**Background**

Hospitals treat small tumours and vessel defects in the brain by aiming many narrow gamma beams at one point through the closed skull. They need a radiosurgery treatment system for the head that a small team can run every day. It is a premium product; accuracy and radiation safety come before cost. About 40 are built a year.

**Goals**

- Use 192 sealed cobalt-60 capsules, each 8 mm across and 20 mm long, loaded on site.
- Give beams of 4, 8 and 16 mm at the focus. Change size, or shut off part of the beams, without anyone entering the room.
- Bring any target in an oval cylinder 140 mm across, 160 mm high and 180 mm long to the focus, within 0.5 mm.
- Carry patients of up to 210 kg, who may sit down anywhere on the couch.
- Hold the skull rigidly, with up to 300 N at any contact. The head holder is worn during MR and CT imaging first.
- Let the neck tilt at least 15° either way from upright.

**Constraints**

- Within 5.0 m long, 2.4 m wide and 2.2 m high; no more than 22 t.
- Mattress no higher than 850 mm when the patient gets on.
- With the beams off, stray radiation within the limits for gamma therapy units (IEC 60601-2-11): 0.2 mGy/h at 5 cm from the covers, 0.02 mGy/h at 1 m.
- If power fails, the beams end by themselves, the patient stays at the same height, and one person can draw the patient out with no more than 250 N.
- Supply comes from a separate cabinet: 48 V and 24 V DC, 1,400 W in all, with a data bus and two stop circuits.
- Indoor use, wiped with disinfectant; no cable or moving drive within the patient's reach.

# The design

## What the brief turns into

Three loads govern. The shield must surround the sources with hundreds of millimetres of steel. The couch must reach far into it while carrying 2.1 kN. The collimator must stop almost everything except 192 narrow beams, in three sizes.

The worst couch load is a 210 kg patient sitting at the foot, 2.4 m from the lift's rails. With estimated masses, 210 kg × 2.4 m + couch 140 kg × 1.7 m + beam and covers 450 kg × 1.1 m gives 12 kN·m.

## Main choices

| Choice | Taken | Rejected | Why |
|---|---|---|---|
| Beam size | Sources slide over one fixed collimator | One collimator per size | Each is about 0.084 m³ at 12 t/m³, or 1.0 t, to be exchanged inside the shield |
| Source carrier | Eight sectors of 24 | One ring of 192 | A ring cannot shut off part of the beams |
| Collimator wall | Iron skins, tungsten tubes and fill | Solid tungsten | A 1.5 mm bore through 120 mm is 80 diameters deep |
| Shield door | Two sliding halves | One swinging door | It would sweep the space where the couch stands |
| Couch | Cantilever tied to the shield | Stand on the floor | Any movement of the floor would shift target against focus |
| Axis order | Lift, cross, couch | Couch lowest | The 985 mm stroke would have to carry the lift as well |

## Making and stopping 192 beams

Each sector slides along a 6° cone. Its positions are 0 mm (home), 20 mm (8 mm beam), 32 mm (blocked), 44 mm (4 mm beam) and 60 mm (16 mm beam). The 576 bores are 1.5, 2.9 and 5.8 mm wide. A bore is thrown on the focus 375/(375 − 238) = 2.74 times as wide, which gives 4.1, 7.9 and 15.9 mm.

The wall is 120 mm thick: two 12 mm iron skins with 96 mm of tungsten shot in resin between them. It passes exp(−2.4 × 0.39 − 9.6 × 0.78) = 0.02%. Solid tungsten would pass far less; this is the price of a wall that can be made from bought tubes.

A sector motor gives 0.1 N·m on a 2 mm lead, about 280 N at 90% efficiency. Two springs per sector push it home when current fails, and a pin then locks it there. The shafts run dry in graphite bushes, so they need no grease in the radiation field.

## Shield and doors

The shield is 400 mm thick at its largest ring. Cast steel is chosen over grey iron because 400 mm of it equals about 435 mm of iron, and width and mass are limited. One casting would exceed 11 t, so seven are stacked. Each is 145 mm long, centred by a spigot, and eight M24 rods draw them together. A tungsten ring inside shields the patient's body from the sources.

Each door has 100 + 50 + 28 = 178 mm of steel in three layers. The middle layers meet 25 mm off centre, so no straight gap remains. A screw with right- and left-hand halves moves both doors. A clutch limits the push to 450 N. At the 0.21 m/s that the motor can reach, the pair, about 1.4 t, would carry 30 J. Its drive is therefore held to 0.12 m/s, which leaves 10 J; the 45 J shock absorber could take either.

## Reaching the target

| Axis | Stroke | Drive gives | Needed |
|---|---|---|---|
| Lift | 194 mm | 11.5 kN, 14 mm/s | 900 kg × 9.81 = 8.8 kN |
| Cross | 168 mm | 11.5 kN, 14 mm/s | Friction only; same gear motor as the lift |
| Couch | 985 mm | 770 N, 208 mm/s | 350 kg × 0.5 m/s² = 175 N, plus friction |

All three use 200 W motors, 25 mm ball screws and size 35 rails. The lift motor stands beside its screw, because there is no height for it in line. Its belt pulls 10.2 N·m / 22.3 mm = 458 N, against 535 N allowed, so the drive must hold this motor to its rated torque.

The 12 kN·m acts on lift carriages 212 mm apart: 12,000/0.212/2 = 28 kN each. With the lift up, the 60 mm lift wall sees 12 kN·m / 431,000 mm³ = 28 MPa beside its tie rods. The beam's shallowest full section, a 20 mm top and two webs 134 mm deep, sees about 3 kN·m / 245,000 mm³ = 12 MPa. Stiffness sizes both. The rail screws are the tight link. At the usual pitch of 80 mm, as far as a carriage's body is long, one M8 screw may take most of the 28 kN. Grade 12.9 has a proof load of 36.6 mm² × 970 MPa = 35.5 kN, which leaves little in hand; it breaks at 36.6 × 1,220 = 44.7 kN, 1.6 times the load, where patient supports need 2.5 if the loads are known and 4 if they aren't. On the cross rails, whose carriages stand 335 mm apart, a screw would take 12,000/0.335/2 = 18 kN and break at 2.5 times that. Lift and cross rails are therefore drilled every 40 mm, so that two screws share: 14 kN each on the lift, 3.2 times in hand, and 9 kN on the cross rails, 5 times. As the masses are estimates, the lift's 3.2 still falls short of 4.

## Holding patient and head

The mattress pivots at its foot. An actuator pushes rollers under two 18° ramps to raise the shoulders. A lying patient loads the ramps with 2.06 kN × 1.2/0.85 = 2.9 kN. That needs 2.9 × tan 18° = 0.94 kN of the actuator's 1.5 kN. A patient sitting at the head end, 1.5 m from the pivot, needs 1.2 kN.

The head frame clips to an adapter that pivots between two docks and is indexed at −20°, 0° and +20°. A cast bowl carries the docks, and two bars 930 mm long tie it to the chassis.

The fixation screws are 60 mm long. On the largest heads these would reach 156 + 76 = 232 mm from the axis, in a cavity of about 228 mm radius, so they need four of 50 mm, which reach 146 + 76 = 222 mm but aren't in the model yet. Titanium M5 screws hold the bar before the mouth, because steel ones would be pulled by the MR magnet and spoil the image. The posts' thumb screws and slide nuts are still A4 stainless steel, which can spoil it too.

## Materials and processes at 40 a year

| Pieces | Material | Process and what it asks |
|---|---|---|
| Shield castings | Cast steel | Sand-cast; 1.2° draft, drilled after |
| Doors, plugs, base, lift plates | Mild steel S235 | Flame-cut; ground where rails or carriages bear |
| Collimator segments | Cast iron | Sand-cast; 72 seats reamed toward the focus |
| Collimator tubes, inner shield | Tungsten alloy | Bought finished |
| Sectors | Aluminium 6061-T6 | Sawn from an extrusion, pockets reamed |
| Beam | Mild steel S235 | Laser-cut, welded, then ground for the rails |
| Couch side rails | Aluminium 6063-T6 | Extruded; one section for both sides |
| Head support | Aluminium A356 | Sand-cast; only seats are machined |
| Head frame | Aluminium 7075-T6, titanium screws | Milled, turned |
| Covers | ABS | Thermoformed; draft and rounded edges |
| Grips, cover sockets | Nylon PA12 | Powder-printed; no tools |

Motors, guides, ball screws, encoders, bearings and the tungsten fill are bought.

## When the power fails

The lift's solenoid releases a pin into a six-notch disc on the screw. Each notch is 7 mm wider than the pin, so it can drop in while the disc turns. A red handle at the foot uncouples the couch motor, and one at the side the cross motor; the ball screws then run back by hand. The doors are wound shut through a side hatch. A liner on rubber mounts, watched by a sensor, detects contact inside the cavity.

## Cables, assembly and service

Harnesses run along both sides of the base, outside the shield, then in loops to lift, beam and couch. Eight sector cards and five drives share one rear panel.

The shield is stacked first. The source unit is built aside and enters from the rear. Sector drives, panel, doors, lift, beam, couch and head support follow. Covers snap onto ball studs last; a few need a neighbour, the toe guard or a release handle taken off first.

## Check against the brief

| Target | Verdict |
|---|---|
| 192 capsules, three beam sizes | Met by geometry; each sector's own motor changes or blocks its beams, so nobody need enter; dose profiles to be tested |
| Capsules loaded on site | Missed as it stands: the pockets open toward the collimator, so the capsules go in before the source unit is closed, which needs a shielded workplace |
| Oval 140 × 160 × 180 mm | Travel met: 160 × 180 × 220 mm. Room for the largest heads isn't shown: they need the 50 mm fixation screws, which reach 222 mm from the axis in a cavity of about 228 mm radius, but only 225 mm at the long posts with the couch fully in |
| Within 0.5 mm | To be tested; a head's weight is estimated to move the target 0.06 mm; the sag of couch, beam and lift under light and heavy patients has to be worked out first |
| 210 kg anywhere | Missed on margin in the lift's rail screws, 3.2 times instead of 4; all else to be tested |
| 300 N at the skull; MR and CT use | Strength met: with a post slid fully out, 300 N × 180 mm / 157 mm³ = 344 MPa in its slot, where 7075-T6 yields at about 500, and 300 N × 180/7.5 = 7.2 kN in its thumb screw, which yields at 12 kN; rigidity and imaging to be tested |
| Neck tilt 15° | Met: 20° |
| 5.0 × 2.4 × 2.2 m, 22 t | Met: 4.46 × 2.12 × 1.91 m, 20 t |
| Mattress 850 mm | Met: 740 mm |
| Stray radiation | Missed on estimate at 1 m: narrow spots above and behind reach 0.024 mGy/h; the first unit needs a survey. At 5 cm from the covers nothing is shown yet; work out the same spots there |
| Power failure, 250 N | Pull met on estimate: 170 N along the couch, to be measured. It comes straight out from any target position: 358 mm half width + 70 mm offset = 428 mm, in a tunnel of 441 mm radius. Moving it across would take 300 N, but isn't needed. Beams: the return springs' force against friction and motor is still to be calculated. Height: the lift sinks a sixth of a turn, 0.8 mm, if its pin drops within the 16 ms that a notch allows at full speed; to be tested, with a wider notch or slower lift if it fails |
| 1,400 W | To be tested; four 200 W and eight 45 W motors make 1,160 W before losses, so the controls must not run them all at once. Both voltages, the bus and two stop circuits enter by one socket |
| No cable or moving drive in reach; disinfectant | To be tested; covers, a deck and a roll-up band close the drives off. Alcohol can craze ABS and acrylic, so the buyer must name the disinfectants |
| Premium cost | Not costed |

One trade-off remains: the collimator leaks more than solid tungsten would. Small spots in the patient's trunk may receive an estimated 0.7% of the dose rate at the focus, which can't stay.

None of these changes is in the model that follows; all six hold up its release:

1. Give the lift size 45 rails with M12 screws at half the usual pitch; their longer carriages stand closer, so work out the load anew.
2. Give the doors safety edges that reverse them if someone is caught. One screw drives both, so the edge of a door that is stopped alone takes up the pair's 10 J. At 450 N it has to yield 10 J / 450 N = 22 mm, plus the way until the drive stops pushing; work out a groove for it that doesn't weaken the shield.
3. Thicken the tungsten ring where the trunk's spots come through; work out by how much, and the mass.
4. Lay 10 mm of steel over the stray spots; 70 mm passes a tenth, so 0.024 × 10^(−1/7) = 0.017 mGy/h. Work out first where they leave the shield.
5. Develop a mobile shielded cell that docks onto the shield's rear, to load the source unit on site, close it and slide it in without baring its sides; its floor load is open.
6. Add the 50 mm fixation screws, and make thumb screws and slide nuts of titanium grade 5, as grade 2 would yield under the 7.2 kN; work out the screws' clearance at each post.

design.py (build123d, millimetres) builds the pieces and their assembly, and ends with product, the parts list, where each made piece names the folder of its shop programs. Its other words: bodies: what moves as one, the first standing still; joins: how the copies of a body hold; joints: a tree, each at 0 in the pose drawn; stops: copies that meet at the end of a range; couples: gears, screws, belts and cables; followers: pushed along until they touch; springs: their two ends; cables: drawn only; order: each copy with the way it comes from, and how far; show: about six seconds of the product at work; carries: the load of its use; yearly: how many are made in a year; spec: the ratings, loads, sizes and flows of such a product; drives: what moves each axis; tools: tool points with their payload; tolerances: datums, sizes and fits that matter, by piece. Part 1 of 6:

FILE: design.py
"""Stereotactic radiosurgery system: 192 cobalt sources on eight sliding sectors, two shield doors, three-axis couch."""
import math
from functools import cache
from typing import NamedTuple

from build123d import *

# The doors' faces lie on y = 0; the couch reaches toward -y.

AXIS_Z = 980  # height of the focus
FOCUS_Y = 420

# ---- Covers of the radiation unit: thermoformed ABS
WALL = 4
SEAM = 4  # gap between two covers
GLUE_GAP = 0.15
CREASE_R, RIM_R = 14, 12
HEM_Z = 20  # lower edge of the covers
HALF_WIDTH, HEIGHT, BACK_Y = 1060, 1910, 1775
WING_Y = -168  # flat front of the wings and the collar
WING_FLAT_TO, WING_LEAN_R, WING_TOP_R = 1200, 5500, 90
WING_INNER_X = 404
FRONT_SEAM_Y, ROOF_SEAM_Z = -53, 1550
REAR_SEAM_Y, HOOD_SEAM_Y, HOOD_SEAM_Z = 1010, 1400, 1200
REAR_TOP_R, REAR_EDGE_R, REAR_SIDE_R, REAR_TAPER, REAR_WIDEST_Z = 120, 40, 2600, 26, 765
VALLEY_X, VALLEY_Z = 657, 1771  # where the white roof meets the grey sides
ARCH_Y, ARCH_TOP_R = -262, 130
ARCH_STEP = 52
TUNNEL_R, TUNNEL_DRAFT, TUNNEL_END_Y = 441, 2, -6
COLLAR_HEM_Z, COLLAR_RIM_R = 502, 8
COLLAR_MOUTH = [  # x, z of its opening at the front and at the doors: down the tunnel, over the lip above a pillar, and into the trough for the couch
    ((437, 1073), (431, 1072)), ((447, 980), (441, 980)), ((441, 885), (435, 885)), ((427, 790), (420, 791)), ((411, 717), (403, 720)), ((392, 668), (381, 677)),
    ((362, 635), (351, 650)), ((322, 619), (314, 635)), ((283, 615), (279, 627)), ((250, 613), (246, 621)), ((222, 601), (217, 607)), ((202, 578), (196, 581)),
    ((189, 550), (181, 554)), ((176, 527), (167, 533)), ((154, 517), (148, 523)), ((120, 516), (118, 522)), ((60, 516), (60, 522))]
PILLAR_X, PILLAR_TOP, PILLAR_SLOPE = (253, 397), 600, 24  # the dark cap on each of the lift's pillars: its top edge, and the lean of its inner end
PILLAR_Y, PILLAR_BOTTOM, PILLAR_GAP = -170, 516, 2
HATCH_Y, HATCH_Z = (-18, 212), (112, 700)
GRIP_Y, GRIP_Z = (30, 165), (575, 635)

# ---- Covers of the couch
HOUSING_X, HOUSING_TOP = 340, 575
HOUSING_WALL, VALLEY_R = 4.5, 8  # its sides are drawn from a thicker sheet; the blend where a shoulder leaves them
HOUSING_Y = (-2618, -184)
LEDGE_X = 276  # inner edge of the housing's top
CHINE = [(-2800, 566, 0), (-2270, 402, 700), (-1500, 402, 400), (-510, 120, 300), (-100, 120, 0)]  # y, z, radius of the side's lower crease
BILGE_X, BILGE_DROP, KEEL_DROP = 230, 68, 86
FOOT_Y, FOOT_R = -2685, 1400
FOOT_NOTCH_Z = 531
POCKET_X, POCKET_Z = 113, 495  # recess of the release handle under the foot
POCKET_ROOF, POCKET_BACK_Y = [(-2677, POCKET_Z), (-2533, 440)], -2485
FOOT_HANDLE_AT, FOOT_HANDLE_L, HANDLE_BAR = (-2572, 423), 144, (22, 10)
RELEASE_AT, RELEASE_SLOPE = (-576, 161), 16  # y, z of the handle in the pocket that is cut into the right side's chine
RELEASE_BACK_X, RELEASE_HALF, RELEASE_SPAN, RELEASE_R = 262, 66, (-74, 21), 8.5  # its floor, half its length, its edges under and over the handle
RELEASE_HANDLE_X, RELEASE_HANDLE_L = 332, 112
SHOULDER_FACETS = [  # three corners of each facet
    ((340, -432, 540), (340, -438, 112), (484, -406, 540)),  # front
    ((484, -406, 540), (468, -415, 112), (715, -228, 505)),  # long slope
    ((715, -228, 505), (670, -255, 112), (732, -176, 508)),  # end
    ((484, -406, 542), (715, -228, 503), (420, -176, 566)),  # top, outer
    ((340, -432, 542), (484, -406, 539), (340, -176, 564)),  # top, inner
    ((340, -438, 112), (468, -415, 104), (340, -400, 40)),  # chamfer under the front
    ((468, -415, 108), (670, -255, 104), (440, -368, 40)),  # chamfer under the slope
    ((0, -372, 31), (700, -372, 43), (0, -176, 31))]  # bottom
TOE_Z, TOE_BEND_Y, TOE_TONGUE = (23, 29), -510, (245, 135)  # the thin guard plate under the shoulders; its tongue follows the belly: half its width, and its length
TOE_T, TOE_SPACER_D, TOE_HOLE_D = TOE_Z[1] - TOE_Z[0], 12, 15
TOE_OUTLINE = [(TOE_TONGUE[0], -424, 15), (446, -382, 15), (655, -216, 15), (655, -188, 5)]
EDGE_W, EDGE_H, EDGE_INSET, EDGE_R = 14, 10, 16, 40  # the safety edge under its rim
EDGE_RUN = [(TOE_TONGUE[0] - EDGE_INSET, -411), (439, -367), (639, -208)]

# ---- Shield
CONE = 6  # slope of the collimator's skin, along which the sectors slide
SHIELD_Y, RING_T, SPIGOT_R, SPIGOT_H, SEAT_H, DRAFT, CAST_R = 210, 145, 520, 15, 16, 1.2, 2.5
SHIELD_FRONT = [(640, 80), (820, 250), (820, 1570), (500, 1815)]  # x, z of the front casting's corners
MOUTH = [(460, SHIELD_Y), (409, 296), (407, SHIELD_Y + RING_T + SPIGOT_H)]  # radius, y: the funnel, then the throat that takes the screen
RINGS = {"Shield ring": (835, 832, 435), "Shield taper 1": (830, 800, 435), "Shield taper 2": (796, 745, 435), "Shield end": (740, 640, 460)}  # radius at the front, at the rear, of the bore
RING_Y = [SHIELD_Y + RING_T * k for k in range(1, 8)]  # front of each ring, then the rear of the last
RING_FOOT_X, FOOTED_RINGS = 380, ("Shield ring", "Shield taper 1")
TIE_R, TIE_L = 590, 950
MOUTH_RING_R, MOUTH_RING_FLAT, MOUTH_RING_T, MOUTH_BOLT_R = (445, 560), 500, 20, 480  # its flats clear the doors' carriages
SCREEN_R, SCREEN_LID_R, SCREEN_SLEEVE_R, SCREEN_BOLT_R = (290, 405), 366, (409, 432), 420  # of its nose, of the recess for the collimator, of its sleeve
SCREEN_NOSE, SCREEN_T, SCREEN_STEP, SCREEN_L, SCREEN_LIP = 65, 25, 42, 130, 5  # from its seat: forward; back to the collimator, to the sectors, to the end of its sleeve
PLUGS = [(431, 885, 1085), (456, 1085, 1225), (540, 1225, 1265)]  # radius, from y, to y
PLUG_BOLT_R, INDEX_R, PLUG_DOWEL_R, DOWEL_D, DOWEL_L = 505, 235, 390, 20, 50
COLLIMATOR_PIN_L, COLLIMATOR_PIN_SUNK = 90, 22  # from the hub past the bearing into the plug
BEARING_D, BEARING_T, BEARING_PCD = (210, 295, 380), 40, (247, 343)  # crossed roller bearing 210 x 380 x 40
COLLIMATOR_Y, COLLIMATOR_H, COLLIMATOR_WALL, CAVITY_END_Y = (396, 845), 358, 120, 795
JACKET_T, JACKET_R, LID_T, SEGMENT_FOOT, SEGMENT_GAP, HUB_R = 12, 6, 6, 30, 2, 314
SEGMENT_BOLT_R, SEGMENT_BOLT_ANGLE, SEGMENT_PIN_R, SEGMENT_PIN, SEGMENT_PIN_SUNK = (230, 295), 14, 260, (8, 40), 16
TUNGSTEN, FILL_DENSITY = 18.5, 14  # g/cm3 of heavy alloy, and of graded tungsten shot, vibrated to 71% and set in resin
BEAMS = {16: (60, 5.8, 8), 4: (44, 1.5, 5), 8: (20, 2.9, 6)}  # beam width: the sector's travel from home, the insert's bore, which the source throws 2.74 times as wide on the focus, and its outside
INSERT_L, INSERT_SUNK, INSERT_TIGHT, INSERT_LEAD = (120, 125, 130), 3, 0.02, 0.3  # the longer ones lie where the beams cross the wall most steeply
BLOCKED = 32
LINER_T, LINER_GAP, LINER_END_Y, LINER_STEP_R, LINER_FLANGE_R, LINER_BOLT_R, BOBBIN = 2, 4, 717, (281, 376), 402, 391, (15, 8)

# ---- Sector and its drive, in the sector's frame: s along the slide from the focus, t across, h outward
SECTORS, SECTOR_STROKE = 8, 62
SECTOR_S, SECTOR_T, SECTOR_H = (22, 309), 124, (361, 403)
SOURCE_RINGS = [(6, 17), (4, 13.5), (5, 18), (4, 13.5), (5, 18)]  # sources in the ring, half of their spread in degrees
SOURCE_H, RING_PITCH, SOURCE_D, SOURCE_L, SOURCE_SEAT = 375, 54, 8, 20, 7.97
SHAFT_D, SHAFT_T, SHAFT_H, SHAFT_SEAT, SHAFT_SEAT_D = 20, 70, 376, 22, 19.98
BUSH_D, BUSH_TIGHT, BUSH_L, BUSH_S = 25, 0.04, 30, (424, 788)
YOKE_S, YOKE_T, YOKE_H, YOKE_TAIL_S, YOKE_TAIL_W = (968, 998), 86, (362, 392), 1032, 14
SPRING_D, SPRING_WIRE = 25, 2
UNIT_S, UNIT_END, UNIT_T, UNIT_H, UNIT_AXIS_H, UNIT_LEAD = (883, 1061), 15, 25, 336, 349, 2
BRACKET_T, BRACKET_THICK, BRACKET_END, BRACKET_FOOT, BRACKET_BOLT_R = 64, 6, 1058, 62, 204
BRACKET_HEEL_R = (UNIT_H - (PLUGS[-1][2] - FOCUS_Y) * math.sin(math.radians(CONE))) / math.cos(math.radians(CONE))
SECTOR_SCALE_T, SECTOR_LATCH_T, SECTOR_LATCH_STROKE, SECTOR_PIN_D = 39, -47, 7, 6

# ---- Base and electronics
BASE_Z, BASE_OUTLINE, BASE_MITRE = (20, 80), [(740, -65), (740, 850), (540, 1280)], 20
FEET = [(560, 30), (440, 1170)]
HARNESS_Z, HARNESS_PITCH, HARNESS_RUN = 100, 9, [(400, 1400), (545, 1250), (712, 880), (712, 270)]
PANEL_Y, PANEL_T, PANEL_OUTLINE, PANEL_POST = 1640, 6, [(360, 110), (400, 400), (400, 1270), (330, 1335)], 310
CARD_SIZE, CARD_HOLES, CARD_R, CARD_LIFT, CARD_T, CARD_WAY_R = (90, 70), (80, 60), 290, 6, 1.6, 200
CARD_CORNER, CARD_PLUGS = 3, {"supply": 27, "scale": 12, "motor": -5.5, "sensor": -21, "solenoid": -31.5}  # where the plugs stand along the inner edge
DRIVES_X, DRIVES_Z, SUPPLY_Z = (-260, -130, 0, 130, 260), 450, 220
PORTAL_Y, PORTAL_T, PORTAL_POSTS = -46, 6, [(600, 160), (470, 1660)]

# ---- Guides and ball screws, each along x of its own frame, on a face z = 0
RAIL_W, RAIL_H, RAIL_PITCH, RAIL_SINK = 34, 29, 80, 12  # profile rail, size 35
GUIDE_H, CARRIAGE_W, CARRIAGE_L, CARRIAGE_HOLES, CARRIAGE_GAP = 55, 70, 112, 50, 7.5
SCREW_D, SCREW_H, JOURNAL_D, JOURNAL_L, SCREW_END_D, SCREW_END_X = 25, 28, 20, 53, 14, -78
NUT_D, NUT_L, NUT_FLANGE, NUT_PCD, NUT_RUNOUT = 40, 70, (62, 12, 48), 51, 25  # DIN 69051 form B
SUPPORT_W, SUPPORT_H, SUPPORT_FOOT, SUPPORT_BOLTS, FIXED_L, FLOATING_L = 96, 52, 36, 72, 36, 24
CARRIER_L, CARRIER_W, CARRIER_BOLTS = 50, 110, (26, 76)
POST_D, POST_H, POST_OFFSET, SWITCH_OFFSET, SCALE_OFFSET = 30, 15, 47, -66, -115
OVERRUN = 3  # from where a limit switch trips to the hard stop
MOTOR_D, MOTOR_PILOT, MOTOR_PCD, MOTOR_SHAFT, MOTOR_PLATE, MOTOR_X = 52, 28, 40, (12, 40), 16, -131
MOTOR_NM, MOTOR_RPM, GEAR_YIELD, SCREW_YIELD, CLUTCH_NM = 0.4, 5000, 0.85, 0.9, 0.8
HUB_X, HUB_TEETH_D, HUB_TEETH_L, SHIFT_X, SHIFT_D = ((-80, -58), (-108, -83)), 36, 8, (-98, -72), 48  # shiftable gear coupling: the screw's hub, the motor's, and the sleeve in mesh with both
SHIFT_ARM_X, SHIFT_PIN_Y, SHIFT_WIRE_Y, STAND_X = (-90, -80), 44, 58, (-112, -72)
BELT_C, PULLEY_TEETH, BELT_PITCH, BELT_W, PULLEY_X = 130, 28, 5, 15, (-79, -58)
LATCH_X, LATCH_R, LATCH_NOTCHES, LATCH_NOTCH, LATCH_STROKE = (-88, -80), 25, 6, (6, 15), 4  # a notch: deep, wide; the pin drops in while the disc turns
CROSS_PIN_D, CROSS_PIN_L, CROSS_PIN_WALL, CROSS_PIN_CHAMFER, CROSS_PIN_SLOT = 4, 30, 0.8, 0.75, 0.48  # through the latch disc and the lift's screw
BUFFER_D, BUFFER_L, BUFFER_H, BUFFER_STROKE, BUFFER_SPARE = 20, 75, 20, 12.5, 1  # shock absorber M20 x 1.5; the hard stop leaves it some stroke to spare
BUFFER_BUTTON, BUFFER_ROD, BUFFER_PISTON, BUFFER_FOOT, BUFFER_BOLTS = (16, 5), (6, 35), (12, 4), (40, 46, 34), (24, 34)
BUFFER_BLOCK, BUFFER_BLOCK_BOLTS = (40, 46, 50), (20, 24)

# ---- Doors
DOOR_STROKE = 465
DOOR_SPEED = 120  # mm/s, to which their drive is held
DOOR_FACE_T, DOOR_FACE_R, STRIP_W, STRIP_T = 2.5, 510, 15, 3
TICKS, TICK_R, TICK_W = 60, (404, 436), 2.5
DOOR_T, DOOR_OUTLINE = 100, [(0, 490), (330, 490), (500, 320)]  # x, z from the axis
DOOR_SHIM, DOOR_BACK_T, DOOR_LAP, DOOR_BACK_W = 2.5, 50, 25, 520
LINING_T, LINING_OUTLINE = 28, [(0, 490), (400, 490), (540, 280)]
DOOR_RAIL_Z, DOOR_RAIL_L, DOOR_CARRIAGES, DOOR_NUT_X, DOOR_SCREW_Z = 540, 1560, (70, 240), 65, 320
DOOR_BUFFER_X, DOOR_BUFFER_Z, DOOR_EAR = 45, 615, 35  # the block that meets the buffers stands on an ear of the door's back
BED_T, BED_SHIM, BED_GAP, BED_Z = 14.2, (30, 1.8), 4, {"upper": (1490, 1550), "lower": (254, 470)}  # rails and screw sit on ground beds, levelled on shims in the casting's grooves

# ---- Lift, cross slide and beam
LIFT_STROKE, CROSS_STROKE, COUCH_STROKE = 194, 168, 985  # stop to stop; in treatment 10 to 190, 80 each way, 760 to 980
LIFT_WALL_Y, LIFT_WALL_X, LIFT_WALL_Z, LIFT_EAR = (-125, -65), 385, (25, 495), (245, 595)
LIFT_RAIL_X, LIFT_RAIL_Z, LIFT_CARRIAGES_Z, LIFT_SCREW_Z = 312, (30, 553), (90, 302), 385
LIFT_TIES, STAY_D = [(235, 125), (235, 228)], 50
LIFT_PLATE_T, LIFT_PLATE_Z = 30, (48, 475)
CROSS_RAIL_Z, CROSS_RAIL_L, CROSS_CARRIAGE_X, CROSS_SCREW_Z = (90, 425), 720, 215, 220
BEAM_T, BEAM_WEB_X, BEAM_TOP_Z, BEAM_TOP_X, BEAM_Y, BEAM_RIBS_Y = 20, 120, 500, 230, (-2560, -190), (-900, -1550, -2150)
ROOT_X, ROOT_BOTTOM, WEB_DROP = 270, 52, 56
COUCH_RAIL_X, COUCH_RAIL_Y, COUCH_CARRIAGES_Y, COUCH_SCREW_Y = 190, (-2460, -340), (-2380, -1450), -2200
COUCH_BUFFER_AT = (-130, -2260)
DECK_X, DECK_Y, DECK_T = 270, (-1030, -180), 2  # the deck reaches to the belt guard
BLIND_T, BLIND_TOP_Z, REEL_X, REEL_SIDE, REEL_CLIP_X, REEL_CLIP_T = 6, 549, 250, 46, (45, 245), 4
PULL_D, PULL_L, PULL_END, PULL_SQUARE, PULL_STROKE, PULL_STEM_D = 22, 44, 54, 10, 10, 18
PULL_PLATE_Y, PULL_PLATE_W, BOWDEN_D = (-2400, -2380), 70, 5

# ---- Couch
CHASSIS_X, CHASSIS_Y, CHASSIS_T = 268, (-2628, -1194), 12
SIDE_X, SIDE_Z, BEAD, BEAD_R, SIDE_PORT, SIDE_CAP = (310, 338), (581, 678), (336, 661), 17, (325, 590), 12
FOOT_BAR_Y, FOOT_BAR_R = -2682, 1450
SUPPORT_Z, SKIN_T, SUPPORT_X, SUPPORT_Y = (662, 682), 1, 298, (-2525, -905)
MATTRESS_X, MATTRESS_Y, MATTRESS_TOP, MATTRESS_BOW, CLOTH_T = 305, (-2556, -1135), 734, 26, 1.5
PAD_Y, PAD_TOP, PAD_CORNER, PAD_MITRE, BORDER_SEAM_Y = (-1090, -885), 740, 16, 50, -1960  # the shoulders lie on a pad of their own; the border's seams lie behind the guards
TILT_AT, TILT_AXLE, PILLOW_X, LUG_X, LUG_T = (-2450, 586), (12, 436), 195, 211, 12
AXLE_D, AXLE_L, SPACER_L, SHAFT_CHAMFER, RACE_TIGHT = 20, 175.5, 25, 1, 0.01
ROLLER_AT, ROLLER_STROKE, RAMP_X, WHEEL_X, RAMP_ANGLE, RAMP_Y = (-1600, 590.5), 100, 43, 81, 18, (-1622, -1480)
RAMP_BEARING, WHEEL_BEARING = (42, 12), (47, 14)  # 6004 and 6204: outside, width
GUARD_X, GUARD_T, GUARD_Y, GUARD_Z, GUARD_BASE_Y, GUARD_BASE_W, GUARD_BASE_TOP = 322, 8, (-1985, -836), 696, (-1990, -1186), 24, 725
GUARD_TOP = [(-1976, 815, 25), (-1600, 884, 1800), (-1130, 921, 2500), (-836, 914, 8)]
GUARD_STRIP, GUARD_NOTCH = (8, 16), (-1515, -1466, 838)
GUARD_PIN_D, GUARD_PIN_Y, GUARD_PIN_Z, PIN_TIGHT = 5, 370, 710, 0.02
HANDLE_Y, HANDLE_Z, HANDLE_W, HANDLE_LAP, HANDLE_PLAY = (-1415, -1222), (820, 900, 914), 22, 10, 0.5

# ---- Head support, dock and head frame
CRADLE_X, CRADLE_WALL, CRADLE_Z, CRADLE_SHOULDER_Z = 334, 16, (627, 912), 885
BOW = [(-596, 930, 0), (-618, 790, 200), (-850, 627, 250), (-2000, 627, 0)]  # y, z, radius of its middle line
BOW_FLAT_X, BOW_SWEEP = 190, 42
CRADLE_ARM = [(-830, 940, 0), (-846, 790, 200), (-945, 678, 40)]
TONGUE_X, TONGUE_Y, BEARER_X, BEARER_W, SPOT_D, SPOT_DEPTH = 200, (-1400, -1180), 120, 40, 24, 1.5
BEARER_Y, BEARER_PITCH = (-1860, -930), 130  # from behind the mattress's rollers to the foot of the bow
KNOB_Y, KNOB_DROP = -782, 25
NECK_R, DOCK_Z, DOCK_AT, DOCK_W, DOCK_EAR, DOCK_END = 150, 868, (-615, 890), 32, 20, 198
INDEX_ARM, STOP_ARM, DOCK_ANGLE = 28, 14, 20
DOME_R, DOME_AT, DOCK_PLAY = 22, 24, 0.5  # the round head of each dock
LEVER_L, LEVER_DROOP, LEVER_SWING, T_HANDLE_L = 105, 10, 41, 40  # opened, the lever lies on the dock's foot
LEVER_STUD_D, LEVER_STUD_L, LEVER_FREE = 10, 40, 25  # turned back so far, it frees the adapter
ANGLE_SENSOR, ANGLE_SENSOR_AT = (4, 25), (13, 20)  # two in the left dock, to either side of the pivot and over it; the adapter covers both when upright, and one when tilted
FRAME_HALF, FRAME_CORNER, FRAME_BAND, FRAME_T, FRAME_Z = (111, 125), 41, 14, 15, 880
FRONT_PIECE_X, FRONT_PIECE_T, FRONT_PIECE_BOW = (50, 72), 6, 26
FRAME_POST, POST_CRANK, POST_NUT, PIN_Z, PIN_SOCKET = (16, 10), 8, (16, 6), (-20, -14, 40), 3
FRAME_POSTS = {140: 68, 90: 24}  # how far a post reaches over the head, and its tail

# ---- Cover mounts
BALL_D, BALL_STAND, SOCKET_D, SOCKET_BARB = 10, 16, 34, 0.5

LOW = (Align.CENTER, Align.CENTER, Align.MIN)
HIGH = (Align.CENTER, Align.CENTER, Align.MAX)
X, Y, Z = Vector(1, 0, 0), Vector(0, 1, 0), Vector(0, 0, 1)
SIDES = (1, -1)


def sin(a):
    return math.sin(math.radians(a))


def cos(a):
    return math.cos(math.radians(a))


def tan(a):
    return math.tan(math.radians(a))


def polar(r, a):
    return r * cos(a), r * sin(a)


def steps(a, b, n):
    """n even values from a to b."""
    return [a + (b - a) * k / (n - 1) for k in range(n)]


def block(x, y, z):
    """A box from its three spans."""
    (x0, x1), (y0, y1), (z0, z1) = sorted(x), sorted(y), sorted(z)
    return Solid.make_box(x1 - x0, y1 - y0, z1 - z0, Plane((x0, y0, z0)))


def outline(corners):
    """A face from corners (u, v) or (u, v, radius)."""
    face = Face(Wire.make_polygon([c[:2] for c in corners]))
    if face.normal_at().Z < 0:
        face = Face(Wire.make_polygon([c[:2] for c in corners[::-1]]))
    for c in corners:
        if len(c) > 2 and c[2]:
            face = face.fillet_2d(c[2], [face.vertices().sort_by_distance(c[:2])[0]])
    return face


def prism(face, axis, span):
    """A face of the drawing plane drawn out along X (the face is y, z), Y (x, z) or Z (x, y)."""
    a, b = sorted(span)
    plane, way = {"X": (Plane.YZ.offset(a), (1, 0, 0)), "Y": (Plane.XZ.offset(-a), (0, 1, 0)), "Z": (Plane.XY.offset(a), (0, 0, 1))}[axis]
    return Solid.extrude(plane * face, Vector(way) * (b - a))


def window(u, v, radius):
    return outline([(u[0], v[0], radius), (u[1], v[0], radius), (u[1], v[1], radius), (u[0], v[1], radius)])


def grown(span, by):
    return span[0] - by, span[1] + by


def normal_of(point, u, v, out):
    n = (Vector(point(u + 0.5, v)) - Vector(point(u - 0.5, v))).cross(Vector(point(u, v + 0.5)) - Vector(point(u, v - 0.5))).normalized()
    return n if n.dot(Vector(out)) > 0 else -n


def behind(point, us, vs, out, wall, depth=2600):
    """All that lies behind the sculpted face point(u, v), which looks toward out, and is set back by wall."""
    grid = [[Vector(point(u, v)) - normal_of(point, u, v, out) * wall for u in steps(*us, 11)] for v in steps(*vs, 11)]
    return Solid.extrude(Face.make_surface_from_array_of_points(grid, tol=0.005, min_deg=3, max_deg=5), Vector(out) * -depth)


def facet(a, b, c, inside, wall):
    """All that lies on the inner side of the plane through three corners, set back by wall."""
    n = (Vector(b) - Vector(a)).cross(Vector(c) - Vector(a)).normalized()
    n = n if n.dot(Vector(inside) - Vector(a)) > 0 else -n
    return Solid.make_cylinder(4000, 4000, Plane(Vector(a) + n * wall, z_dir=n))


def common(first, *others):
    for other in others:
        first = (first & other).solid()
    return first


def creases(shape, room, least=5):
    """The edges of shape that bend by more than least degrees, but for those where the box room has cut it off."""
    box, found = room.bounding_box(), []
    for edge in shape.edges():
        p = edge @ 0.45
        faces = [f for f in shape.faces() if any(edge.is_same(e) for e in f.edges())]
        if len(faces) == 2 and min(abs(v) for v in (*(p - box.min), *(p - box.max))) > 0.1 and faces[0].normal_at(p).get_angle(faces[1].normal_at(p)) > least:
            found.append(edge)
    return found


def blend(room, radius, *bodies, least=5):
    """What the bodies share inside room, with the creases rounded."""
    shared = common(room, *bodies)
    return shared.fillet(radius, creases(shared, room, least))


def mirrored(shape):
    return shape.mirror(Plane.YZ)


def rod(at, way, d, length):
    return Solid.make_cylinder(d / 2, length, Plane(Vector(at), z_dir=Vector(way)))


def spun(profile, at=(0, 0, 0), way=Z, arc=360):
    """Corners (radius, along, [rounding]) turned about a line."""
    return Plane(Vector(at), z_dir=Vector(way)) * Solid.revolve(Plane.XZ * outline(profile), arc, Axis.Z)


def both_ways(half, radius=0):
    """Corners of the right half, from below upward, and those of the left."""
    return [(x, v, r[0] if r else radius) for x, v, *r in half] + [(-x, v, r[0] if r else radius) for x, v, *r in half[::-1] if x]


def cut(*tools):
    """Takes these solids, and lists of solids, out of the part that is being built."""
    add([s for t in tools for s in (t if isinstance(t, list) else [t])], mode=Mode.SUBTRACT)


def point(place, p):
    return (place * Pos(p)).position


def turned(place, way):
    return point(place, way) - place.position


def around(r, y, count=8, start=0):
    """Points on a circle about the beam axis."""
    return [(r * sin(a), y, AXIS_Z + r * cos(a)) for a in (start + 360 * k / count for k in range(count))]


# ---------------------------------------------------------------- Screws
PITCH = {3: 0.5, 4: 0.7, 5: 0.8, 6: 1, 8: 1.25, 10: 1.5, 12: 1.75, 16: 2, 20: 2.5, 24: 3}
CLEARANCE = {3: 3.4, 4: 4.5, 5: 5.5, 6: 6.6, 8: 9, 10: 11, 12: 13.5, 16: 17.5, 20: 22, 24: 26}
HEAD_D = {3: 5.5, 4: 7, 5: 8.5, 6: 10, 8: 13, 10: 16, 12: 18, 16: 24, 20: 30}  # ISO 4762
KEY = {3: 2.5, 4: 3, 5: 4, 6: 5, 8: 6, 10: 8, 12: 10, 16: 14, 20: 17}
BUTTON = {5: (9.5, 2.75), 6: (10.5, 3.3), 8: (14, 4.4)}  # ISO 7380: across, high
SLEEVE_D, SLEEVE_FLANGE_D, SLEEVE_FLANGE_T, SLEEVE_PLAY = {5: 8, 6: 9}, {5: 11, 6: 12}, 1, 0.3  # flanged compression sleeves, which keep a screw's load off plastic
COUNTERSINK = 2.24  # ISO 10642: the head across, in diameters
NUTS = {12: (18, 10.8), 16: (24, 14.8), 24: (36, 21.5)}  # ISO 4032: across the flats, high


class Screws(NamedTuple):
    """Screws of one size: each seat is where a head bears, and the way its shank points; grip is what it passes before its thread."""
    d: int
    length: int
    grip: float
    seats: list
    kind: str

    def at(self, *places):
        return self._replace(seats=[(point(place, p), turned(place, way)) for place in places for p, way in self.seats])

    def clear(self):
        return [rod(p, way, CLEARANCE[self.d], self.grip) for p, way in self.seats]

    def sunk(self, depth):
        return self.clear() + [rod(p, -way, HEAD_D[self.d] + 1, depth) for p, way in self.seats]

    def sleeved(self, depth):
        recesses = [rod(p + way * SLEEVE_FLANGE_T, -way, SLEEVE_FLANGE_D[self.d] + 1, depth + SLEEVE_FLANGE_T) for p, way in self.seats]
        return recesses + [rod(p, way, SLEEVE_D[self.d] + SLEEVE_PLAY, self.grip) for p, way in self.seats]

    def countersunk(self):
        r, hole = COUNTERSINK * self.d / 2, CLEARANCE[self.d] / 2
        return [spun([(0, 0), (r, 0), (hole, r - hole), (hole, self.grip), (0, self.grip)], p, way) for p, way in self.seats]

    def depth(self):
        return math.ceil(self.length - self.grip + 1.5 * PITCH[self.d])

    def tapped(self, depth=None):
        return [rod(p + way * self.grip, way, self.d, depth or self.depth()) for p, way in self.seats]

    def threads(self, depth=None):
        return [{"male": False, "d": self.d, "pitch": PITCH[self.d], "from": p + way * self.grip, "to": p + way * (self.grip + (depth or self.depth()))} for p, way in self.seats]


def screws(d, length, grip, way, points, kind="Screw"):
    return Screws(d, length, grip, [(Vector(p), Vector(way)) for p in points], kind)


def make_screw(d, length):  # ISO 4762
    with BuildPart() as screw:
        Cylinder(HEAD_D[d] / 2, d, align=LOW)
        Cylinder(d / 2, length, align=HIGH)
        with BuildSketch(Plane.XY.offset(d)):
            RegularPolygon(KEY[d] / 2, 6, major_radius=False)
        extrude(amount=-0.55 * d, mode=Mode.SUBTRACT)
    return screw.part


def make_button_screw(d, length):  # ISO 7380
    across, high = BUTTON[d]
    with BuildPart() as screw:
        add(spun([(0, -length), (d / 2, -length), (d / 2, 0), (across / 2, 0), (across / 2, 0.15 * high), (0.45 * across, 0.4 * high), (0.24 * across, high), (0, high)]))
        with BuildSketch(Plane.XY.offset(high)):
            RegularPolygon(KEY[d] / 2 - 0.5, 6, major_radius=False)
        extrude(amount=-0.6 * high, mode=Mode.SUBTRACT)
    return screw.part


def make_countersunk_screw(d, length):  # ISO 10642
    r = COUNTERSINK * d / 2
    with BuildPart() as screw:
        add(spun([(0, -length), (d / 2, -length), (d / 2, d / 2 - r), (r, 0), (0, 0)]))
        with BuildSketch():
            RegularPolygon(0.33 * d, 6, major_radius=False)
        extrude(amount=-0.4 * d, mode=Mode.SUBTRACT)
    return screw.part


def make_flanged_sleeve(d, length):
    with BuildPart() as sleeve:
        Cylinder(SLEEVE_FLANGE_D[d] / 2, SLEEVE_FLANGE_T, align=LOW)
        Cylinder(SLEEVE_D[d] / 2, length, align=LOW)
        Hole(CLEARANCE[d] / 2)
    return sleeve.part


def make_stud(d, length):  # threaded rod
    with BuildPart() as stud:
        Cylinder(d / 2, length, align=HIGH)
    return stud.part


def make_hex_nut(d):  # ISO 4032
    with BuildPart() as nut:
        with BuildSketch():
            RegularPolygon(NUTS[d][0] / 2, 6, major_radius=False)
            Circle(d / 2, mode=Mode.SUBTRACT)
        extrude(amount=NUTS[d][1])
    return nut.part


def make_sleeve(d, bore, length):
    """A washer, spacer, bush, tube, pin or bar along z."""
    with BuildPart() as sleeve:
        Cylinder(d / 2, length, align=LOW)
        if bore:
            Hole(bore / 2)
    return sleeve.part


def make_dowel(d, length, lead=None, bore=0):
    """A pin (ISO 2338), axle, capsule or bush along z, with a lead-in at both ends."""
    with BuildPart() as dowel:
        Cylinder(d / 2, length, align=LOW)
        chamfer(dowel.edges().filter_by(GeomType.CIRCLE), lead or d / 10)
        if bore:
            Hole(bore / 2)
    return dowel.part


def make_grommet(hole, length):
    r = hole / 2
    with BuildPart() as grommet:
        add(spun([(r - 2, -1.5), (r + 2, -1.5), (r + 2, 0), (r, 0), (r, length), (r - 2, length)]))
    return grommet.part


class Way(NamedTuple):
    """A cable hole through a plate, lined with a grommet whose collar lies at its start."""
    at: tuple
    way: Vector
    d: int
    length: int

    def hole(self):
        return rod(self.at, self.way, self.d, self.length)


def lifting_hole(at):
    """M24, for an eye bolt."""
    return rod(at, -Z, 24, 36)


def along(at, way):
    return Plane(Vector(at), z_dir=Vector(way)).location


# The sculpted faces of the radiation unit.
def flank(y, z):
    u, v = y - 200, z - 865
    return HALF_WIDTH - u * u / 3200 - v * v / 3760 * (1 - u / 4500) - u * v / 16000, y, z


def eaves(x, y):
    return x, y, VALLEY_Z - 0.275 * (x - VALLEY_X) - (y - 50) ** 2 / 5400


def roof_bevel(x, y):
    return x, y, eaves(VALLEY_X, y)[2] - 1.06 * (x - VALLEY_X)


def dome(x, y):
    return x, y, HEIGHT - x * x / 5900 - (y - 200) ** 2 / 4600 - x * x * max(y + 400, 0) ** 2 / 1.1e10


def back(x, z):
    return x, BACK_Y - x * x / 4000 - (z - 900) ** 2 / 16000, z


def wing_bevel(y, z):
    crease, t = 978 - (z - 915) ** 2 / 4500, (y - WING_Y) / (FRONT_SEAM_Y - WING_Y)
    return crease + t * (flank(FRONT_SEAM_Y, z)[0] - crease), y, z


def arch_seam(z):
    return 502 + 0.265 * (z - AXIS_Z) - (z - AXIS_Z) ** 2 / 11800


def arch_front(x, z):
    return x, ARCH_Y + x * x / 4600 + (z - 1300) ** 2 / 14000, z


def arch_bevel(x, z):
    rise = (z - AXIS_Z) / 700
    return x, WING_Y + 19 * rise ** 2 + (1 - 0.42 * rise) * (x - arch_seam(z)), z


def seam_line(shift):
    """The seam between a wing and the white middle, moved outward by shift, from the floor up to the valley."""
    low = [(WING_INNER_X, -60), (WING_INNER_X, 120), (408, 300), (418, 465), (428, 600), (446, 730), (470, 850)]
    return [(x + shift, z) for x, z in low + [(arch_seam(z), z) for z in (1000, 1200, 1400, 1600, 1760, 1900)]]


def middle_face(shift):
    """What lies between the two wing seams, seen from the front."""
    right = seam_line(shift)
    left = [(-x, z) for x, z in right]
    return Face(Wire([Edge.make_spline([Vector(p) for p in right]), Edge.make_line(right[-1], left[-1]), Edge.make_spline([Vector(p) for p in left[::-1]]), Edge.make_line(left[0], right[0])]))


@cache
def side_hull(wall):
    room = block((600, 1100), (-110, 1070), (-40, 1840))
    return blend(room, CREASE_R - wall, behind(flank, (-160, 1130), (-90, 1890), (1, 0, 0), wall), behind(eaves, (520, 1160), (-160, 1130), (0, 0, 1), wall))


@cache
def wing_hull(wall):
    room = block((345, 1090), (-200, 0), (-40, 1880))
    lean = math.degrees(math.asin(720 / WING_LEAN_R))
    r, y = WING_LEAN_R - wall, WING_Y + WING_LEAN_R
    with BuildSketch() as profile:
        with BuildLine():
            Polyline((y - r * cos(lean), WING_FLAT_TO + r * sin(lean)), (40, WING_FLAT_TO + r * sin(lean)), (40, -60), (WING_Y + wall, -60), (WING_Y + wall, WING_FLAT_TO))
            CenterArc((y, WING_FLAT_TO), r, 180, -lean)
        make_face()
    front = blend(room, WING_TOP_R - wall, prism(profile.face(), "X", (300, 1120)), behind(eaves, (280, 1160), (-260, 120), (0, 0, 1), wall))
    return blend(room, CREASE_R - wall, front, behind(wing_bevel, (-240, 60), (-120, 1950), (1, 0, 0), wall))


@cache
def roof_faces(wall):
    """The dome and its right bevel."""
    return behind(dome, (-1000, 1000), (-420, 1950), (0, 0, 1), wall), behind(roof_bevel, (-760, 800), (-400, 1130), (0, 0, 1), wall, 4000)


@cache
def roof_hull(wall):
    top, bevel = roof_faces(wall)
    return blend(block((-700, 700), (-110, 1070), (1500, 1950)), CREASE_R - wall, top, bevel, mirrored(bevel))


REAR_ALONG, REAR_OUT = Vector(-sin(REAR_TAPER), cos(REAR_TAPER), 0), Vector(cos(REAR_TAPER), sin(REAR_TAPER), 0)
REAR_SIDE_AT = Vector(flank(REAR_SEAM_Y, REAR_WIDEST_Z)) - REAR_OUT * REAR_SIDE_R  # on the axis of the hood's right side


@cache
def rear_hull(wall):
    room = block((-950, 950), (REAR_SEAM_Y - 50, 1800), (-40, 1850))
    side = rod(REAR_SIDE_AT - REAR_ALONG * 1000, REAR_ALONG, 2 * (REAR_SIDE_R - wall), 3000)
    hood = blend(room, REAR_TOP_R - wall, roof_faces(wall)[0], behind(back, (-1000, 1000), (-100, 1950), (0, 1, 0), wall))
    return blend(room, REAR_EDGE_R - wall, hood, side, mirrored(side))


@cache
def arch_hull(wall):
    room = block((-720, 720), (-300, 40), (AXIS_Z - 24, 1950))
    top, bevel = roof_faces(wall)
    face = blend(room, ARCH_TOP_R - wall, behind(arch_front, (-800, 800), (880, 2000), (0, -1, 0), wall), top)
    cheek = blend(block((-740, 740), (-320, 60), (AXIS_Z - 60, 1990)), WING_TOP_R - wall, behind(arch_bevel, (-780, 900), (880, 2040), (0, -1, 0), wall), bevel)
    step = facet((0, WING_Y - 2, AXIS_Z), (100, WING_Y - 2, AXIS_Z), (0, WING_Y - 2 - ARCH_STEP, AXIS_Z + ARCH_STEP), (0, 0, 1500), wall)
    grow = 100 * tan(TUNNEL_DRAFT)
    tunnel = Solid.make_cone(TUNNEL_R + wall - grow, TUNNEL_R + wall + 4 * grow, 500, Plane((0, TUNNEL_END_Y + 100, AXIS_Z), x_dir=(0, 0, -1), z_dir=(0, -1, 0)))
    return blend(room, RIM_R - wall, (common(face, cheek, mirrored(cheek), step) - tunnel).solid())


def collar_mouth(y, wall):
    """The collar's opening at y, moved into the cover by wall."""
    rows = [[Vector(s * x, at, z) for (x, z), at in zip(row, (WING_Y, TUNNEL_END_Y))] for s in SIDES for row in COLLAR_MOUTH[::s]]
    runs = [sum((b[0] - a[0]).length for a, b in zip(rows[:k], rows[1:])) for k in range(len(rows))]
    front, rear = (Edge.make_spline([row[k] for row in rows], parameters=runs).geom_adaptor() for k in range(2))
    share, points = (y - WING_Y) / (TUNNEL_END_Y - WING_Y), []
    at = lambda run, t: Vector(front.Value(run)) * (1 - t) + Vector(rear.Value(run)) * t
    for run in steps(1, runs[-1] - 1, 81):
        n = (at(run + 0.5, share) - at(run - 0.5, share)).cross(at(run, 1) - at(run, 0)).normalized()
        across = Vector(n.X, 0, n.Z)
        points.append(at(run, share) + across * (wall / across.length ** 2))
    return Wire([Edge.make_spline(points, parameters=list(range(len(points)))), Edge.make_line(points[-1], points[0])])


@cache
def collar_hull(wall):
    mouth = Solid.make_loft([collar_mouth(y, wall) for y in (WING_Y - 12, 14)], ruled=True)
    front = (block((-600, 600), (WING_Y + wall, 10), (400, 1100)) - mouth).solid()
    rim = front.edges().group_by(Axis.Y)[0].sort_by(SortBy.LENGTH)[-1]
    return common(front.fillet(COLLAR_RIM_R - wall, [rim]), block((-560, 560), (-200, 20), (COLLAR_HEM_Z - 50, AXIS_Z + 40)))


def under_couch(x, drop, to_x, to_drop, wall):
    """All that lies above a facet of the housing's belly, which follows the chine from x to to_x."""
    slope = (to_drop - drop) / (x - to_x)
    lift = wall * math.hypot(1, slope)
    path = [(y, z, r) for y, z, r in CHINE]
    rise = [(b[1] - a[1]) / (b[0] - a[0]) for a, b in zip(path, path[1:])]
    ups = [wall * math.sqrt(1 + slope * slope + k * k) for k in rise]
    corners = [(path[0][0], path[0][1] + ups[0])]
    for (y, z, r), k0, k1, u0, u1 in zip(path[1:], rise, rise[1:], ups, ups[1:]):
        along = (u1 - u0) / (k0 - k1)
        corners.append((y + along, z + u0 + k0 * along, r - math.copysign(lift, k1 - k0)))
    corners += [(path[-1][0], path[-1][1] + ups[-1]), (path[-1][0], 1200), (path[0][0], 1200)]
    return Solid.extrude(Plane.YZ.offset(420) * outline(corners).translate((0, (420 - x) * slope - drop)), Vector(-520, 0, -520 * slope))


@cache
def beam_hull(wall):
    room = block((-40, 400), (-2680, -140), (-40, 640))
    top = facet((LEDGE_X, 0, HOUSING_TOP), (LEDGE_X, 100, HOUSING_TOP), (HOUSING_X, 0, HOUSING_TOP - 2), (0, 0, 0), wall)
    side = block((-60, HOUSING_X - wall), (-2700, -120), (-60, 660))
    return blend(room, CREASE_R - wall, top, side, under_couch(HOUSING_X, 0, BILGE_X, BILGE_DROP, wall), under_couch(BILGE_X, BILGE_DROP, 0, KEEL_DROP, wall))


@cache
def foot_hull(wall):
    room = block((-400, 400), (-2720, HOUSING_Y[0] + 24), (380, 640))
    y, (y0, z0, _), (y1, z1, _) = HOUSING_Y[0], *CHINE[:2]
    rise = (z1 - z0) / (y1 - y0)
    chine, inside = z0 + rise * (y - y0), (0, y - 10, 520)
    belly = lambda x, drop, ahead=0: (x, y - ahead, chine - drop - rise * ahead)
    right = [facet((HOUSING_X, y, 0), (HOUSING_X, y, 100), (HOUSING_X - 30, y - 100, 0), inside, wall),
             facet(belly(HOUSING_X, 0), belly(BILGE_X, BILGE_DROP), belly(HOUSING_X, 0, 100), inside, wall),
             facet(belly(BILGE_X, BILGE_DROP), belly(0, KEEL_DROP), belly(0, KEEL_DROP, 100), inside, wall)]
    top = facet((0, y, HOUSING_TOP), (100, y, HOUSING_TOP), (0, y - 100, HOUSING_TOP - 4), inside, wall)
    nose = Solid.make_cylinder(FOOT_R - wall, 400, Plane((0, FOOT_Y + FOOT_R, 300)))
    return blend(room, RIM_R - wall, top, nose, *right, *map(mirrored, right), least=12)


@cache
def shoulder_hull(wall):
    room = block((-40, 800), (-560, -140), (-20, 640))
    inside = (450, -250, 300)
    return common(blend(room, RIM_R - wall, *(facet(*corners, inside, wall) for corners in SHOULDER_FACETS), least=12), block((-60, 820), (-580, -120), (0, HOUSING_TOP - 8)))


def release_plane(x):
    """Across the side pocket, with its x down the slope of the chine."""
    return Plane((x, *RELEASE_AT), x_dir=(0, cos(RELEASE_SLOPE), -sin(RELEASE_SLOPE)), z_dir=X)


def release_recess(by=0):
    """The room of the side release, which opens through side and chine, grown by so much."""
    return Solid.extrude(release_plane(RELEASE_BACK_X - by) * window(grown((-RELEASE_HALF, RELEASE_HALF), by), grown(RELEASE_SPAN, by), RELEASE_R + by), X * 100)


@cache
def housing_hull(wall):
    """One half of the housing with its shoulder."""
    bodies = beam_hull(wall), shoulder_hull(wall)
    hull = bodies[0].fuse(bodies[1]).solid()
    valley = [e for e in creases(hull, block((-40, 900), (-2800, -140), (-100, 700)), 20) if all(body.shell().distance_to(e @ 0.5) < 0.01 for body in bodies)]
    return hull.fillet(VALLEY_R + wall, valley)


def shell_of(hull, keep, *cuts, wall=WALL):
    """A formed cover: the hull less its inside, trimmed to keep, less what is routed out."""
    with BuildPart() as cover:
        add(common(hull(0), keep))
        add(hull(wall), mode=Mode.SUBTRACT)
        for cut in cuts:
            add(cut, mode=Mode.SUBTRACT)
    return cover.part


def handed(part, side):
    return part if side > 0 else mirror(part, Plane.YZ)


TRIM_R = 7  # left by the router in the corners of a cut-out
HATCH_FACE = window(HATCH_Y, HATCH_Z, TRIM_R + 3)
GRIP_FACE = window(GRIP_Y, GRIP_Z, TRIM_R)
WING_OFFCUT = middle_face(SEAM / 2)


def pillar_corners(gap, bottom):
    """Up the inner end of the right cap, over its top and down its outer end, so far outside it."""
    top, inner = PILLAR_TOP + gap, PILLAR_X[0] - gap * tan(45 - PILLAR_SLOPE / 2)
    return [(inner - (top - bottom) * tan(PILLAR_SLOPE), bottom, 2), (inner, top, TRIM_R + gap), (PILLAR_X[1] + gap, top, TRIM_R + gap), (PILLAR_X[1] + gap, bottom, 2)]


PILLAR_FACES = [outline([(s * x, z, r) for x, z, r in pillar_corners(PILLAR_GAP, COLLAR_HEM_Z - 20)]) for s in SIDES]
FOOT_CUTS = [window((-LEDGE_X, LEDGE_X), (FOOT_NOTCH_Z, 640), TRIM_R), window((-POCKET_X, POCKET_X), (380, POCKET_Z), TRIM_R)]
POCKET_NOTCH = window(grown((-POCKET_X, POCKET_X), WALL + 0.5), (-2700, POCKET_BACK_Y + WALL + 0.5), TRIM_R + 2)


@cache
def side_panel():
    keep = block((VALLEY_X + 1, 1100), (FRONT_SEAM_Y + SEAM / 2, REAR_SEAM_Y - SEAM / 2), (HEM_Z, 1900))
    return shell_of(side_hull, keep, prism(HATCH_FACE, "X", (700, 1100)))


def make_side_panel(side=1):
    return handed(side_panel(), side)


def make_hatch(side=1):
    keep = block((700, 1100), grown(HATCH_Y, -SEAM), grown(HATCH_Z, -SEAM))
    return handed(shell_of(side_hull, keep, prism(GRIP_FACE, "X", (700, 1100))), side)


@cache
def wing():
    return shell_of(wing_hull, block((350, 1100), (-200, FRONT_SEAM_Y - SEAM / 2), (HEM_Z, 1870)), prism(WING_OFFCUT, "Y", (-300, 0)))


def make_wing(side=1):
    return handed(wing(), side)


def make_roof():
    return shell_of(roof_hull, block((1 - VALLEY_X, VALLEY_X - 1), (FRONT_SEAM_Y + 1, REAR_SEAM_Y - SEAM / 2), (1510, 2000)))


HOOD_Y = (REAR_SEAM_Y + SEAM / 2, HOOD_SEAM_Y - SEAM)


def make_hood_side(side=1):
    return handed(shell_of(rear_hull, block((480, 940), HOOD_Y, (HEM_Z, HOOD_SEAM_Z - SEAM))), side)


def make_hood_top():
    return shell_of(rear_hull, block((-940, 940), HOOD_Y, (HOOD_SEAM_Z, 1840)))


def make_hood_back():
    return shell_of(rear_hull, block((-940, 940), (HOOD_SEAM_Y, 1790), (HEM_Z, 1840)))


def make_arch_panel():
    keep = common(prism(middle_face(-SEAM / 2), "Y", (-290, TUNNEL_END_Y)), block((-700, 700), (-300, 0), (AXIS_Z + 1, 2000)))
    return shell_of(arch_hull, keep, block((-720, 720), (FRONT_SEAM_Y - 1, 50), (ROOF_SEAM_Z, 2000)))


def make_collar():
    keep = common(prism(middle_face(-SEAM / 2), "Y", (-190, TUNNEL_END_Y)), block((-550, 550), (-200, 0), (COLLAR_HEM_Z, AXIS_Z - 1)))
    return shell_of(collar_hull, keep, *(prism(notch, "Y", (-200, WING_Y + WALL + 2)) for notch in PILLAR_FACES))


def housing_holes():
    """For the spacers of the toe guard."""
    return [Vector(at.X, at.Y, TOE_Z[1]) for lot in TOE_SCREWS for at, _ in lot.seats if at.X > 0]


def make_housing_side(side=1):
    cuts = [block((-10, LEDGE_X), (-2700, -100), (FOOT_NOTCH_Z, 600)), prism(POCKET_NOTCH, "Z", (300, 500)), *(rod(at, Z, TOE_HOLE_D, 16) for at in housing_holes())]
    return handed(shell_of(housing_hull, block((1, 790), HOUSING_Y, (0, 600)), *cuts, *[release_recess()] * (side > 0), wall=HOUSING_WALL), side)


def make_foot_cap():
    return shell_of(foot_hull, block((-390, 390), (-2710, HOUSING_Y[0] - 2), (390, 630)), *(prism(cut, "Y", (-2720, -2600)) for cut in FOOT_CUTS))


TOE_BEND = Axis((0, TOE_BEND_Y, TOE_Z[1] + TOE_T), -X)


def make_toe_guard():
    half, length = TOE_TONGUE
    with BuildPart() as guard:
        add(prism(outline(both_ways([(half, TOE_BEND_Y, 0), *TOE_OUTLINE])), "Z", TOE_Z))
        add(Solid.revolve(Plane.XZ.offset(-TOE_BEND_Y) * window((-half, half), TOE_Z, 0), RELEASE_SLOPE, TOE_BEND))
        add(prism(outline(both_ways([(half, TOE_BEND_Y - length, 20), (half, TOE_BEND_Y, 0)])), "Z", TOE_Z).rotate(TOE_BEND, RELEASE_SLOPE))
        cut(*(lot.countersunk() for lot in TOE_SCREWS))
    return guard.part


def edge_band(*corners):
    with BuildSketch() as band:
        with BuildLine():
            FilletPolyline(*corners, radius=EDGE_R)
        trace(line_width=EDGE_W)
    return band.face()


def make_safety_edge():  # stops the lift on a foot
    x, tip, z = EDGE_RUN[0][0], TOE_BEND_Y - TOE_TONGUE[1] + EDGE_INSET, (TOE_Z[0] - EDGE_H, TOE_Z[0])
    with BuildPart() as edge:
        for s in SIDES:
            add(prism(edge_band(*((s * u, v) for u, v in [(x, TOE_BEND_Y), *EDGE_RUN])), "Z", z))
            add(Solid.revolve(Plane.XZ.offset(-TOE_BEND_Y) * window(grown((s * x, s * x), EDGE_W / 2), z, 0), RELEASE_SLOPE, TOE_BEND))
        add(prism(edge_band((x, TOE_BEND_Y), (x, tip), (-x, tip), (-x, TOE_BEND_Y)), "Z", z).rotate(TOE_BEND, RELEASE_SLOPE))
    return edge.part

# ---------------------------------------------------------------- Guides and ball screws
def rail_bar(length, play):
    w, n, h = RAIL_W / 2 + play, 12.5 + play, RAIL_H
    return prism(outline(both_ways([(w, -play), (w, 13), (n, 17), (n, 20), (w, 23), (w, h + play)])), "X", (-length / 2, length / 2))


def rail_pitch(length):
    """Half the usual on the lift and the cross slide, whose rails are pulled by the couch's moment."""
    return RAIL_PITCH // 2 if length in (LIFT_RAIL_L, CROSS_RAIL_L) else RAIL_PITCH


def rail_screws(length):
    pitch = rail_pitch(length)
    count = int((length - 18) // pitch) + 1
    return screws(8, 30, RAIL_H - RAIL_SINK, -Z, [((k - (count - 1) / 2) * pitch, 0, RAIL_H - RAIL_SINK) for k in range(count)])


def carriage_screws(length, grip, kind="Screw"):
    return screws(8, length, grip, -Z, [(a * CARRIAGE_HOLES / 2, b * CARRIAGE_HOLES / 2, GUIDE_H + grip) for a in SIDES for b in SIDES], kind)


def make_rail(length):
    with BuildPart() as rail:
        add(rail_bar(length, 0))
        cut(rail_screws(length).sunk(RAIL_SINK))
    return rail.part


def make_carriage():
    with BuildPart() as carriage:
        with Locations((0, 0, CARRIAGE_GAP)):
            Box(80, CARRIAGE_W, GUIDE_H - CARRIAGE_GAP, align=LOW)
            Box(CARRIAGE_L, CARRIAGE_W - 2, GUIDE_H - CARRIAGE_GAP - 2.5, align=LOW)  # end caps with the wipers
        cut(rail_bar(CARRIAGE_L, 0.05), carriage_screws(12, 0).tapped(12))
    return carriage.part


class Spindle(NamedTuple):
    """A ball screw between its supports. Its frame stands at the fixed bearing's shoulder; start is how far the nut has run from the near stop."""
    place: Location
    stroke: int
    start: int
    lead: int
    gear: int
    thread: int
    end: int = SCREW_END_X

    def nut(self, run=None):
        """Where the nut's flange begins."""
        return self.place * Pos(NUT_RUNOUT + (self.start if run is None else run), 0, 0)

    def posts(self):
        return [self.place * Pos(x, POST_OFFSET, 0) for x in (NUT_RUNOUT + NUT_FLANGE[1] - POST_D / 2, NUT_RUNOUT + self.stroke + NUT_FLANGE[1] + CARRIER_L + POST_D / 2)]

    def switches(self):
        return [self.nut(run) * Pos(CARRIER_MID, SWITCH_OFFSET, 0) for run in (OVERRUN - CARRIER_L / 2, self.stroke - OVERRUN + CARRIER_L / 2)]

    def floating(self):
        return self.place * Pos(self.thread, 0, 0)

    def scale(self):
        return self.nut(self.stroke / 2) * Pos(CARRIER_MID, SCALE_OFFSET, 0)

    def head(self):
        return self.nut() * Pos(CARRIER_MID, SCALE_OFFSET, 0)

    def motor(self):
        """The gearbox's face; its shaft points along +x."""
        return self.place * (Pos(-FIXED_L, BELT_C, 0) * Rot(0, 0, 180) if self is LIFT else Pos(MOTOR_X, 0, 0))

    def force(self, overload=1):
        """At the nut; the doors' clutch passes no more than it is set to."""
        torque = overload * MOTOR_NM * self.gear * GEAR_YIELD
        return round((min(torque, CLUTCH_NM) if self is DOOR else torque) * SCREW_YIELD * 2000 * math.pi / self.lead, -1)

    def speed(self):
        full = round(MOTOR_RPM / self.gear * self.lead / 60)
        return min(full, DOOR_SPEED) if self is DOOR else full


CARRIER_MID = NUT_FLANGE[1] + CARRIER_L / 2
SPARE_THREAD = NUT_L + 2 * NUT_RUNOUT
LIFT_PLATE_Y = (LIFT_WALL_Y[0] - GUIDE_H - LIFT_PLATE_T, LIFT_WALL_Y[0] - GUIDE_H)
ROOT_Y = (LIFT_PLATE_Y[0] - GUIDE_H - BEAM_T, LIFT_PLATE_Y[0] - GUIDE_H)
CHASSIS_Z = (BEAM_TOP_Z + GUIDE_H, BEAM_TOP_Z + GUIDE_H + CHASSIS_T)
DOOR_REACH = DOOR_NUT_X + DOOR_STROKE + CARRIER_MID + NUT_RUNOUT


def upright(x, y, z, way):
    """A frame on a face that looks toward -y."""
    return Plane((x, y, z), x_dir=way, z_dir=-Y).location


def level(x, y, z):
    """A frame on a face that looks up, with its x along the couch."""
    return Plane((x, y, z), x_dir=Y, z_dir=Z).location


LIFT = Spindle(upright(0, LIFT_WALL_Y[0], LIFT_SCREW_Z, -Z), LIFT_STROKE, LIFT_STROKE, 5, 30, LIFT_STROKE + SPARE_THREAD, LATCH_X[0] - 2)
CROSS = Spindle(upright(NUT_RUNOUT + CROSS_STROKE / 2 + CARRIER_MID, LIFT_PLATE_Y[0], CROSS_SCREW_Z, -X), CROSS_STROKE, CROSS_STROKE // 2, 5, 30, CROSS_STROKE + SPARE_THREAD)
COUCH = Spindle(level(0, COUCH_SCREW_Y, BEAM_TOP_Z), COUCH_STROKE, 0, 10, 4, COUCH_STROKE + SPARE_THREAD)
DOOR = Spindle(upright(DOOR_LAP + DOOR_REACH, SHIELD_Y, DOOR_SCREW_Z, -X), DOOR_STROKE, DOOR_STROKE, 10, 4, 2 * DOOR_REACH)
DOOR_LEFT = DOOR._replace(place=DOOR.floating() * Rot(0, 0, 180))  # the left-hand half of the same screw

LIFT_RAIL_L, COUCH_RAIL_L = LIFT_RAIL_Z[1] - LIFT_RAIL_Z[0], COUCH_RAIL_Y[1] - COUCH_RAIL_Y[0]
LIFT_RAILS = [upright(s * LIFT_RAIL_X, LIFT_WALL_Y[0], sum(LIFT_RAIL_Z) / 2, Z) for s in SIDES]
LIFT_CARRIAGES = [upright(s * LIFT_RAIL_X, LIFT_WALL_Y[0], z, Z) for s in SIDES for z in LIFT_CARRIAGES_Z]
CROSS_RAILS = [upright(0, LIFT_PLATE_Y[0], z, X) for z in CROSS_RAIL_Z]
CROSS_CARRIAGES = [upright(s * CROSS_CARRIAGE_X, LIFT_PLATE_Y[0], z, X) for z in CROSS_RAIL_Z for s in SIDES]
COUCH_RAILS = [level(s * COUCH_RAIL_X, sum(COUCH_RAIL_Y) / 2, BEAM_TOP_Z) for s in SIDES]
COUCH_CARRIAGES = [level(s * COUCH_RAIL_X, y, BEAM_TOP_Z) for s in SIDES for y in COUCH_CARRIAGES_Y]
DOOR_RAILS = [upright(DOOR_LAP, SHIELD_Y, AXIS_Z + s * DOOR_RAIL_Z, X) for s in SIDES]
DOOR_CARRIAGE_AT = {side: [upright(DOOR_LAP + side * x, SHIELD_Y, AXIS_Z + s * DOOR_RAIL_Z, X) for s in SIDES for x in DOOR_CARRIAGES] for side in SIDES}

FIXED_SCREWS = screws(10, 50, SUPPORT_FOOT, -Z, [(x, s * SUPPORT_BOLTS / 2, SUPPORT_FOOT) for x in (-9, 9 - FIXED_L) for s in SIDES])
FLOATING_SCREWS = screws(10, 50, SUPPORT_FOOT, -Z, [(FLOATING_L / 2, s * SUPPORT_BOLTS / 2, SUPPORT_FOOT) for s in SIDES])
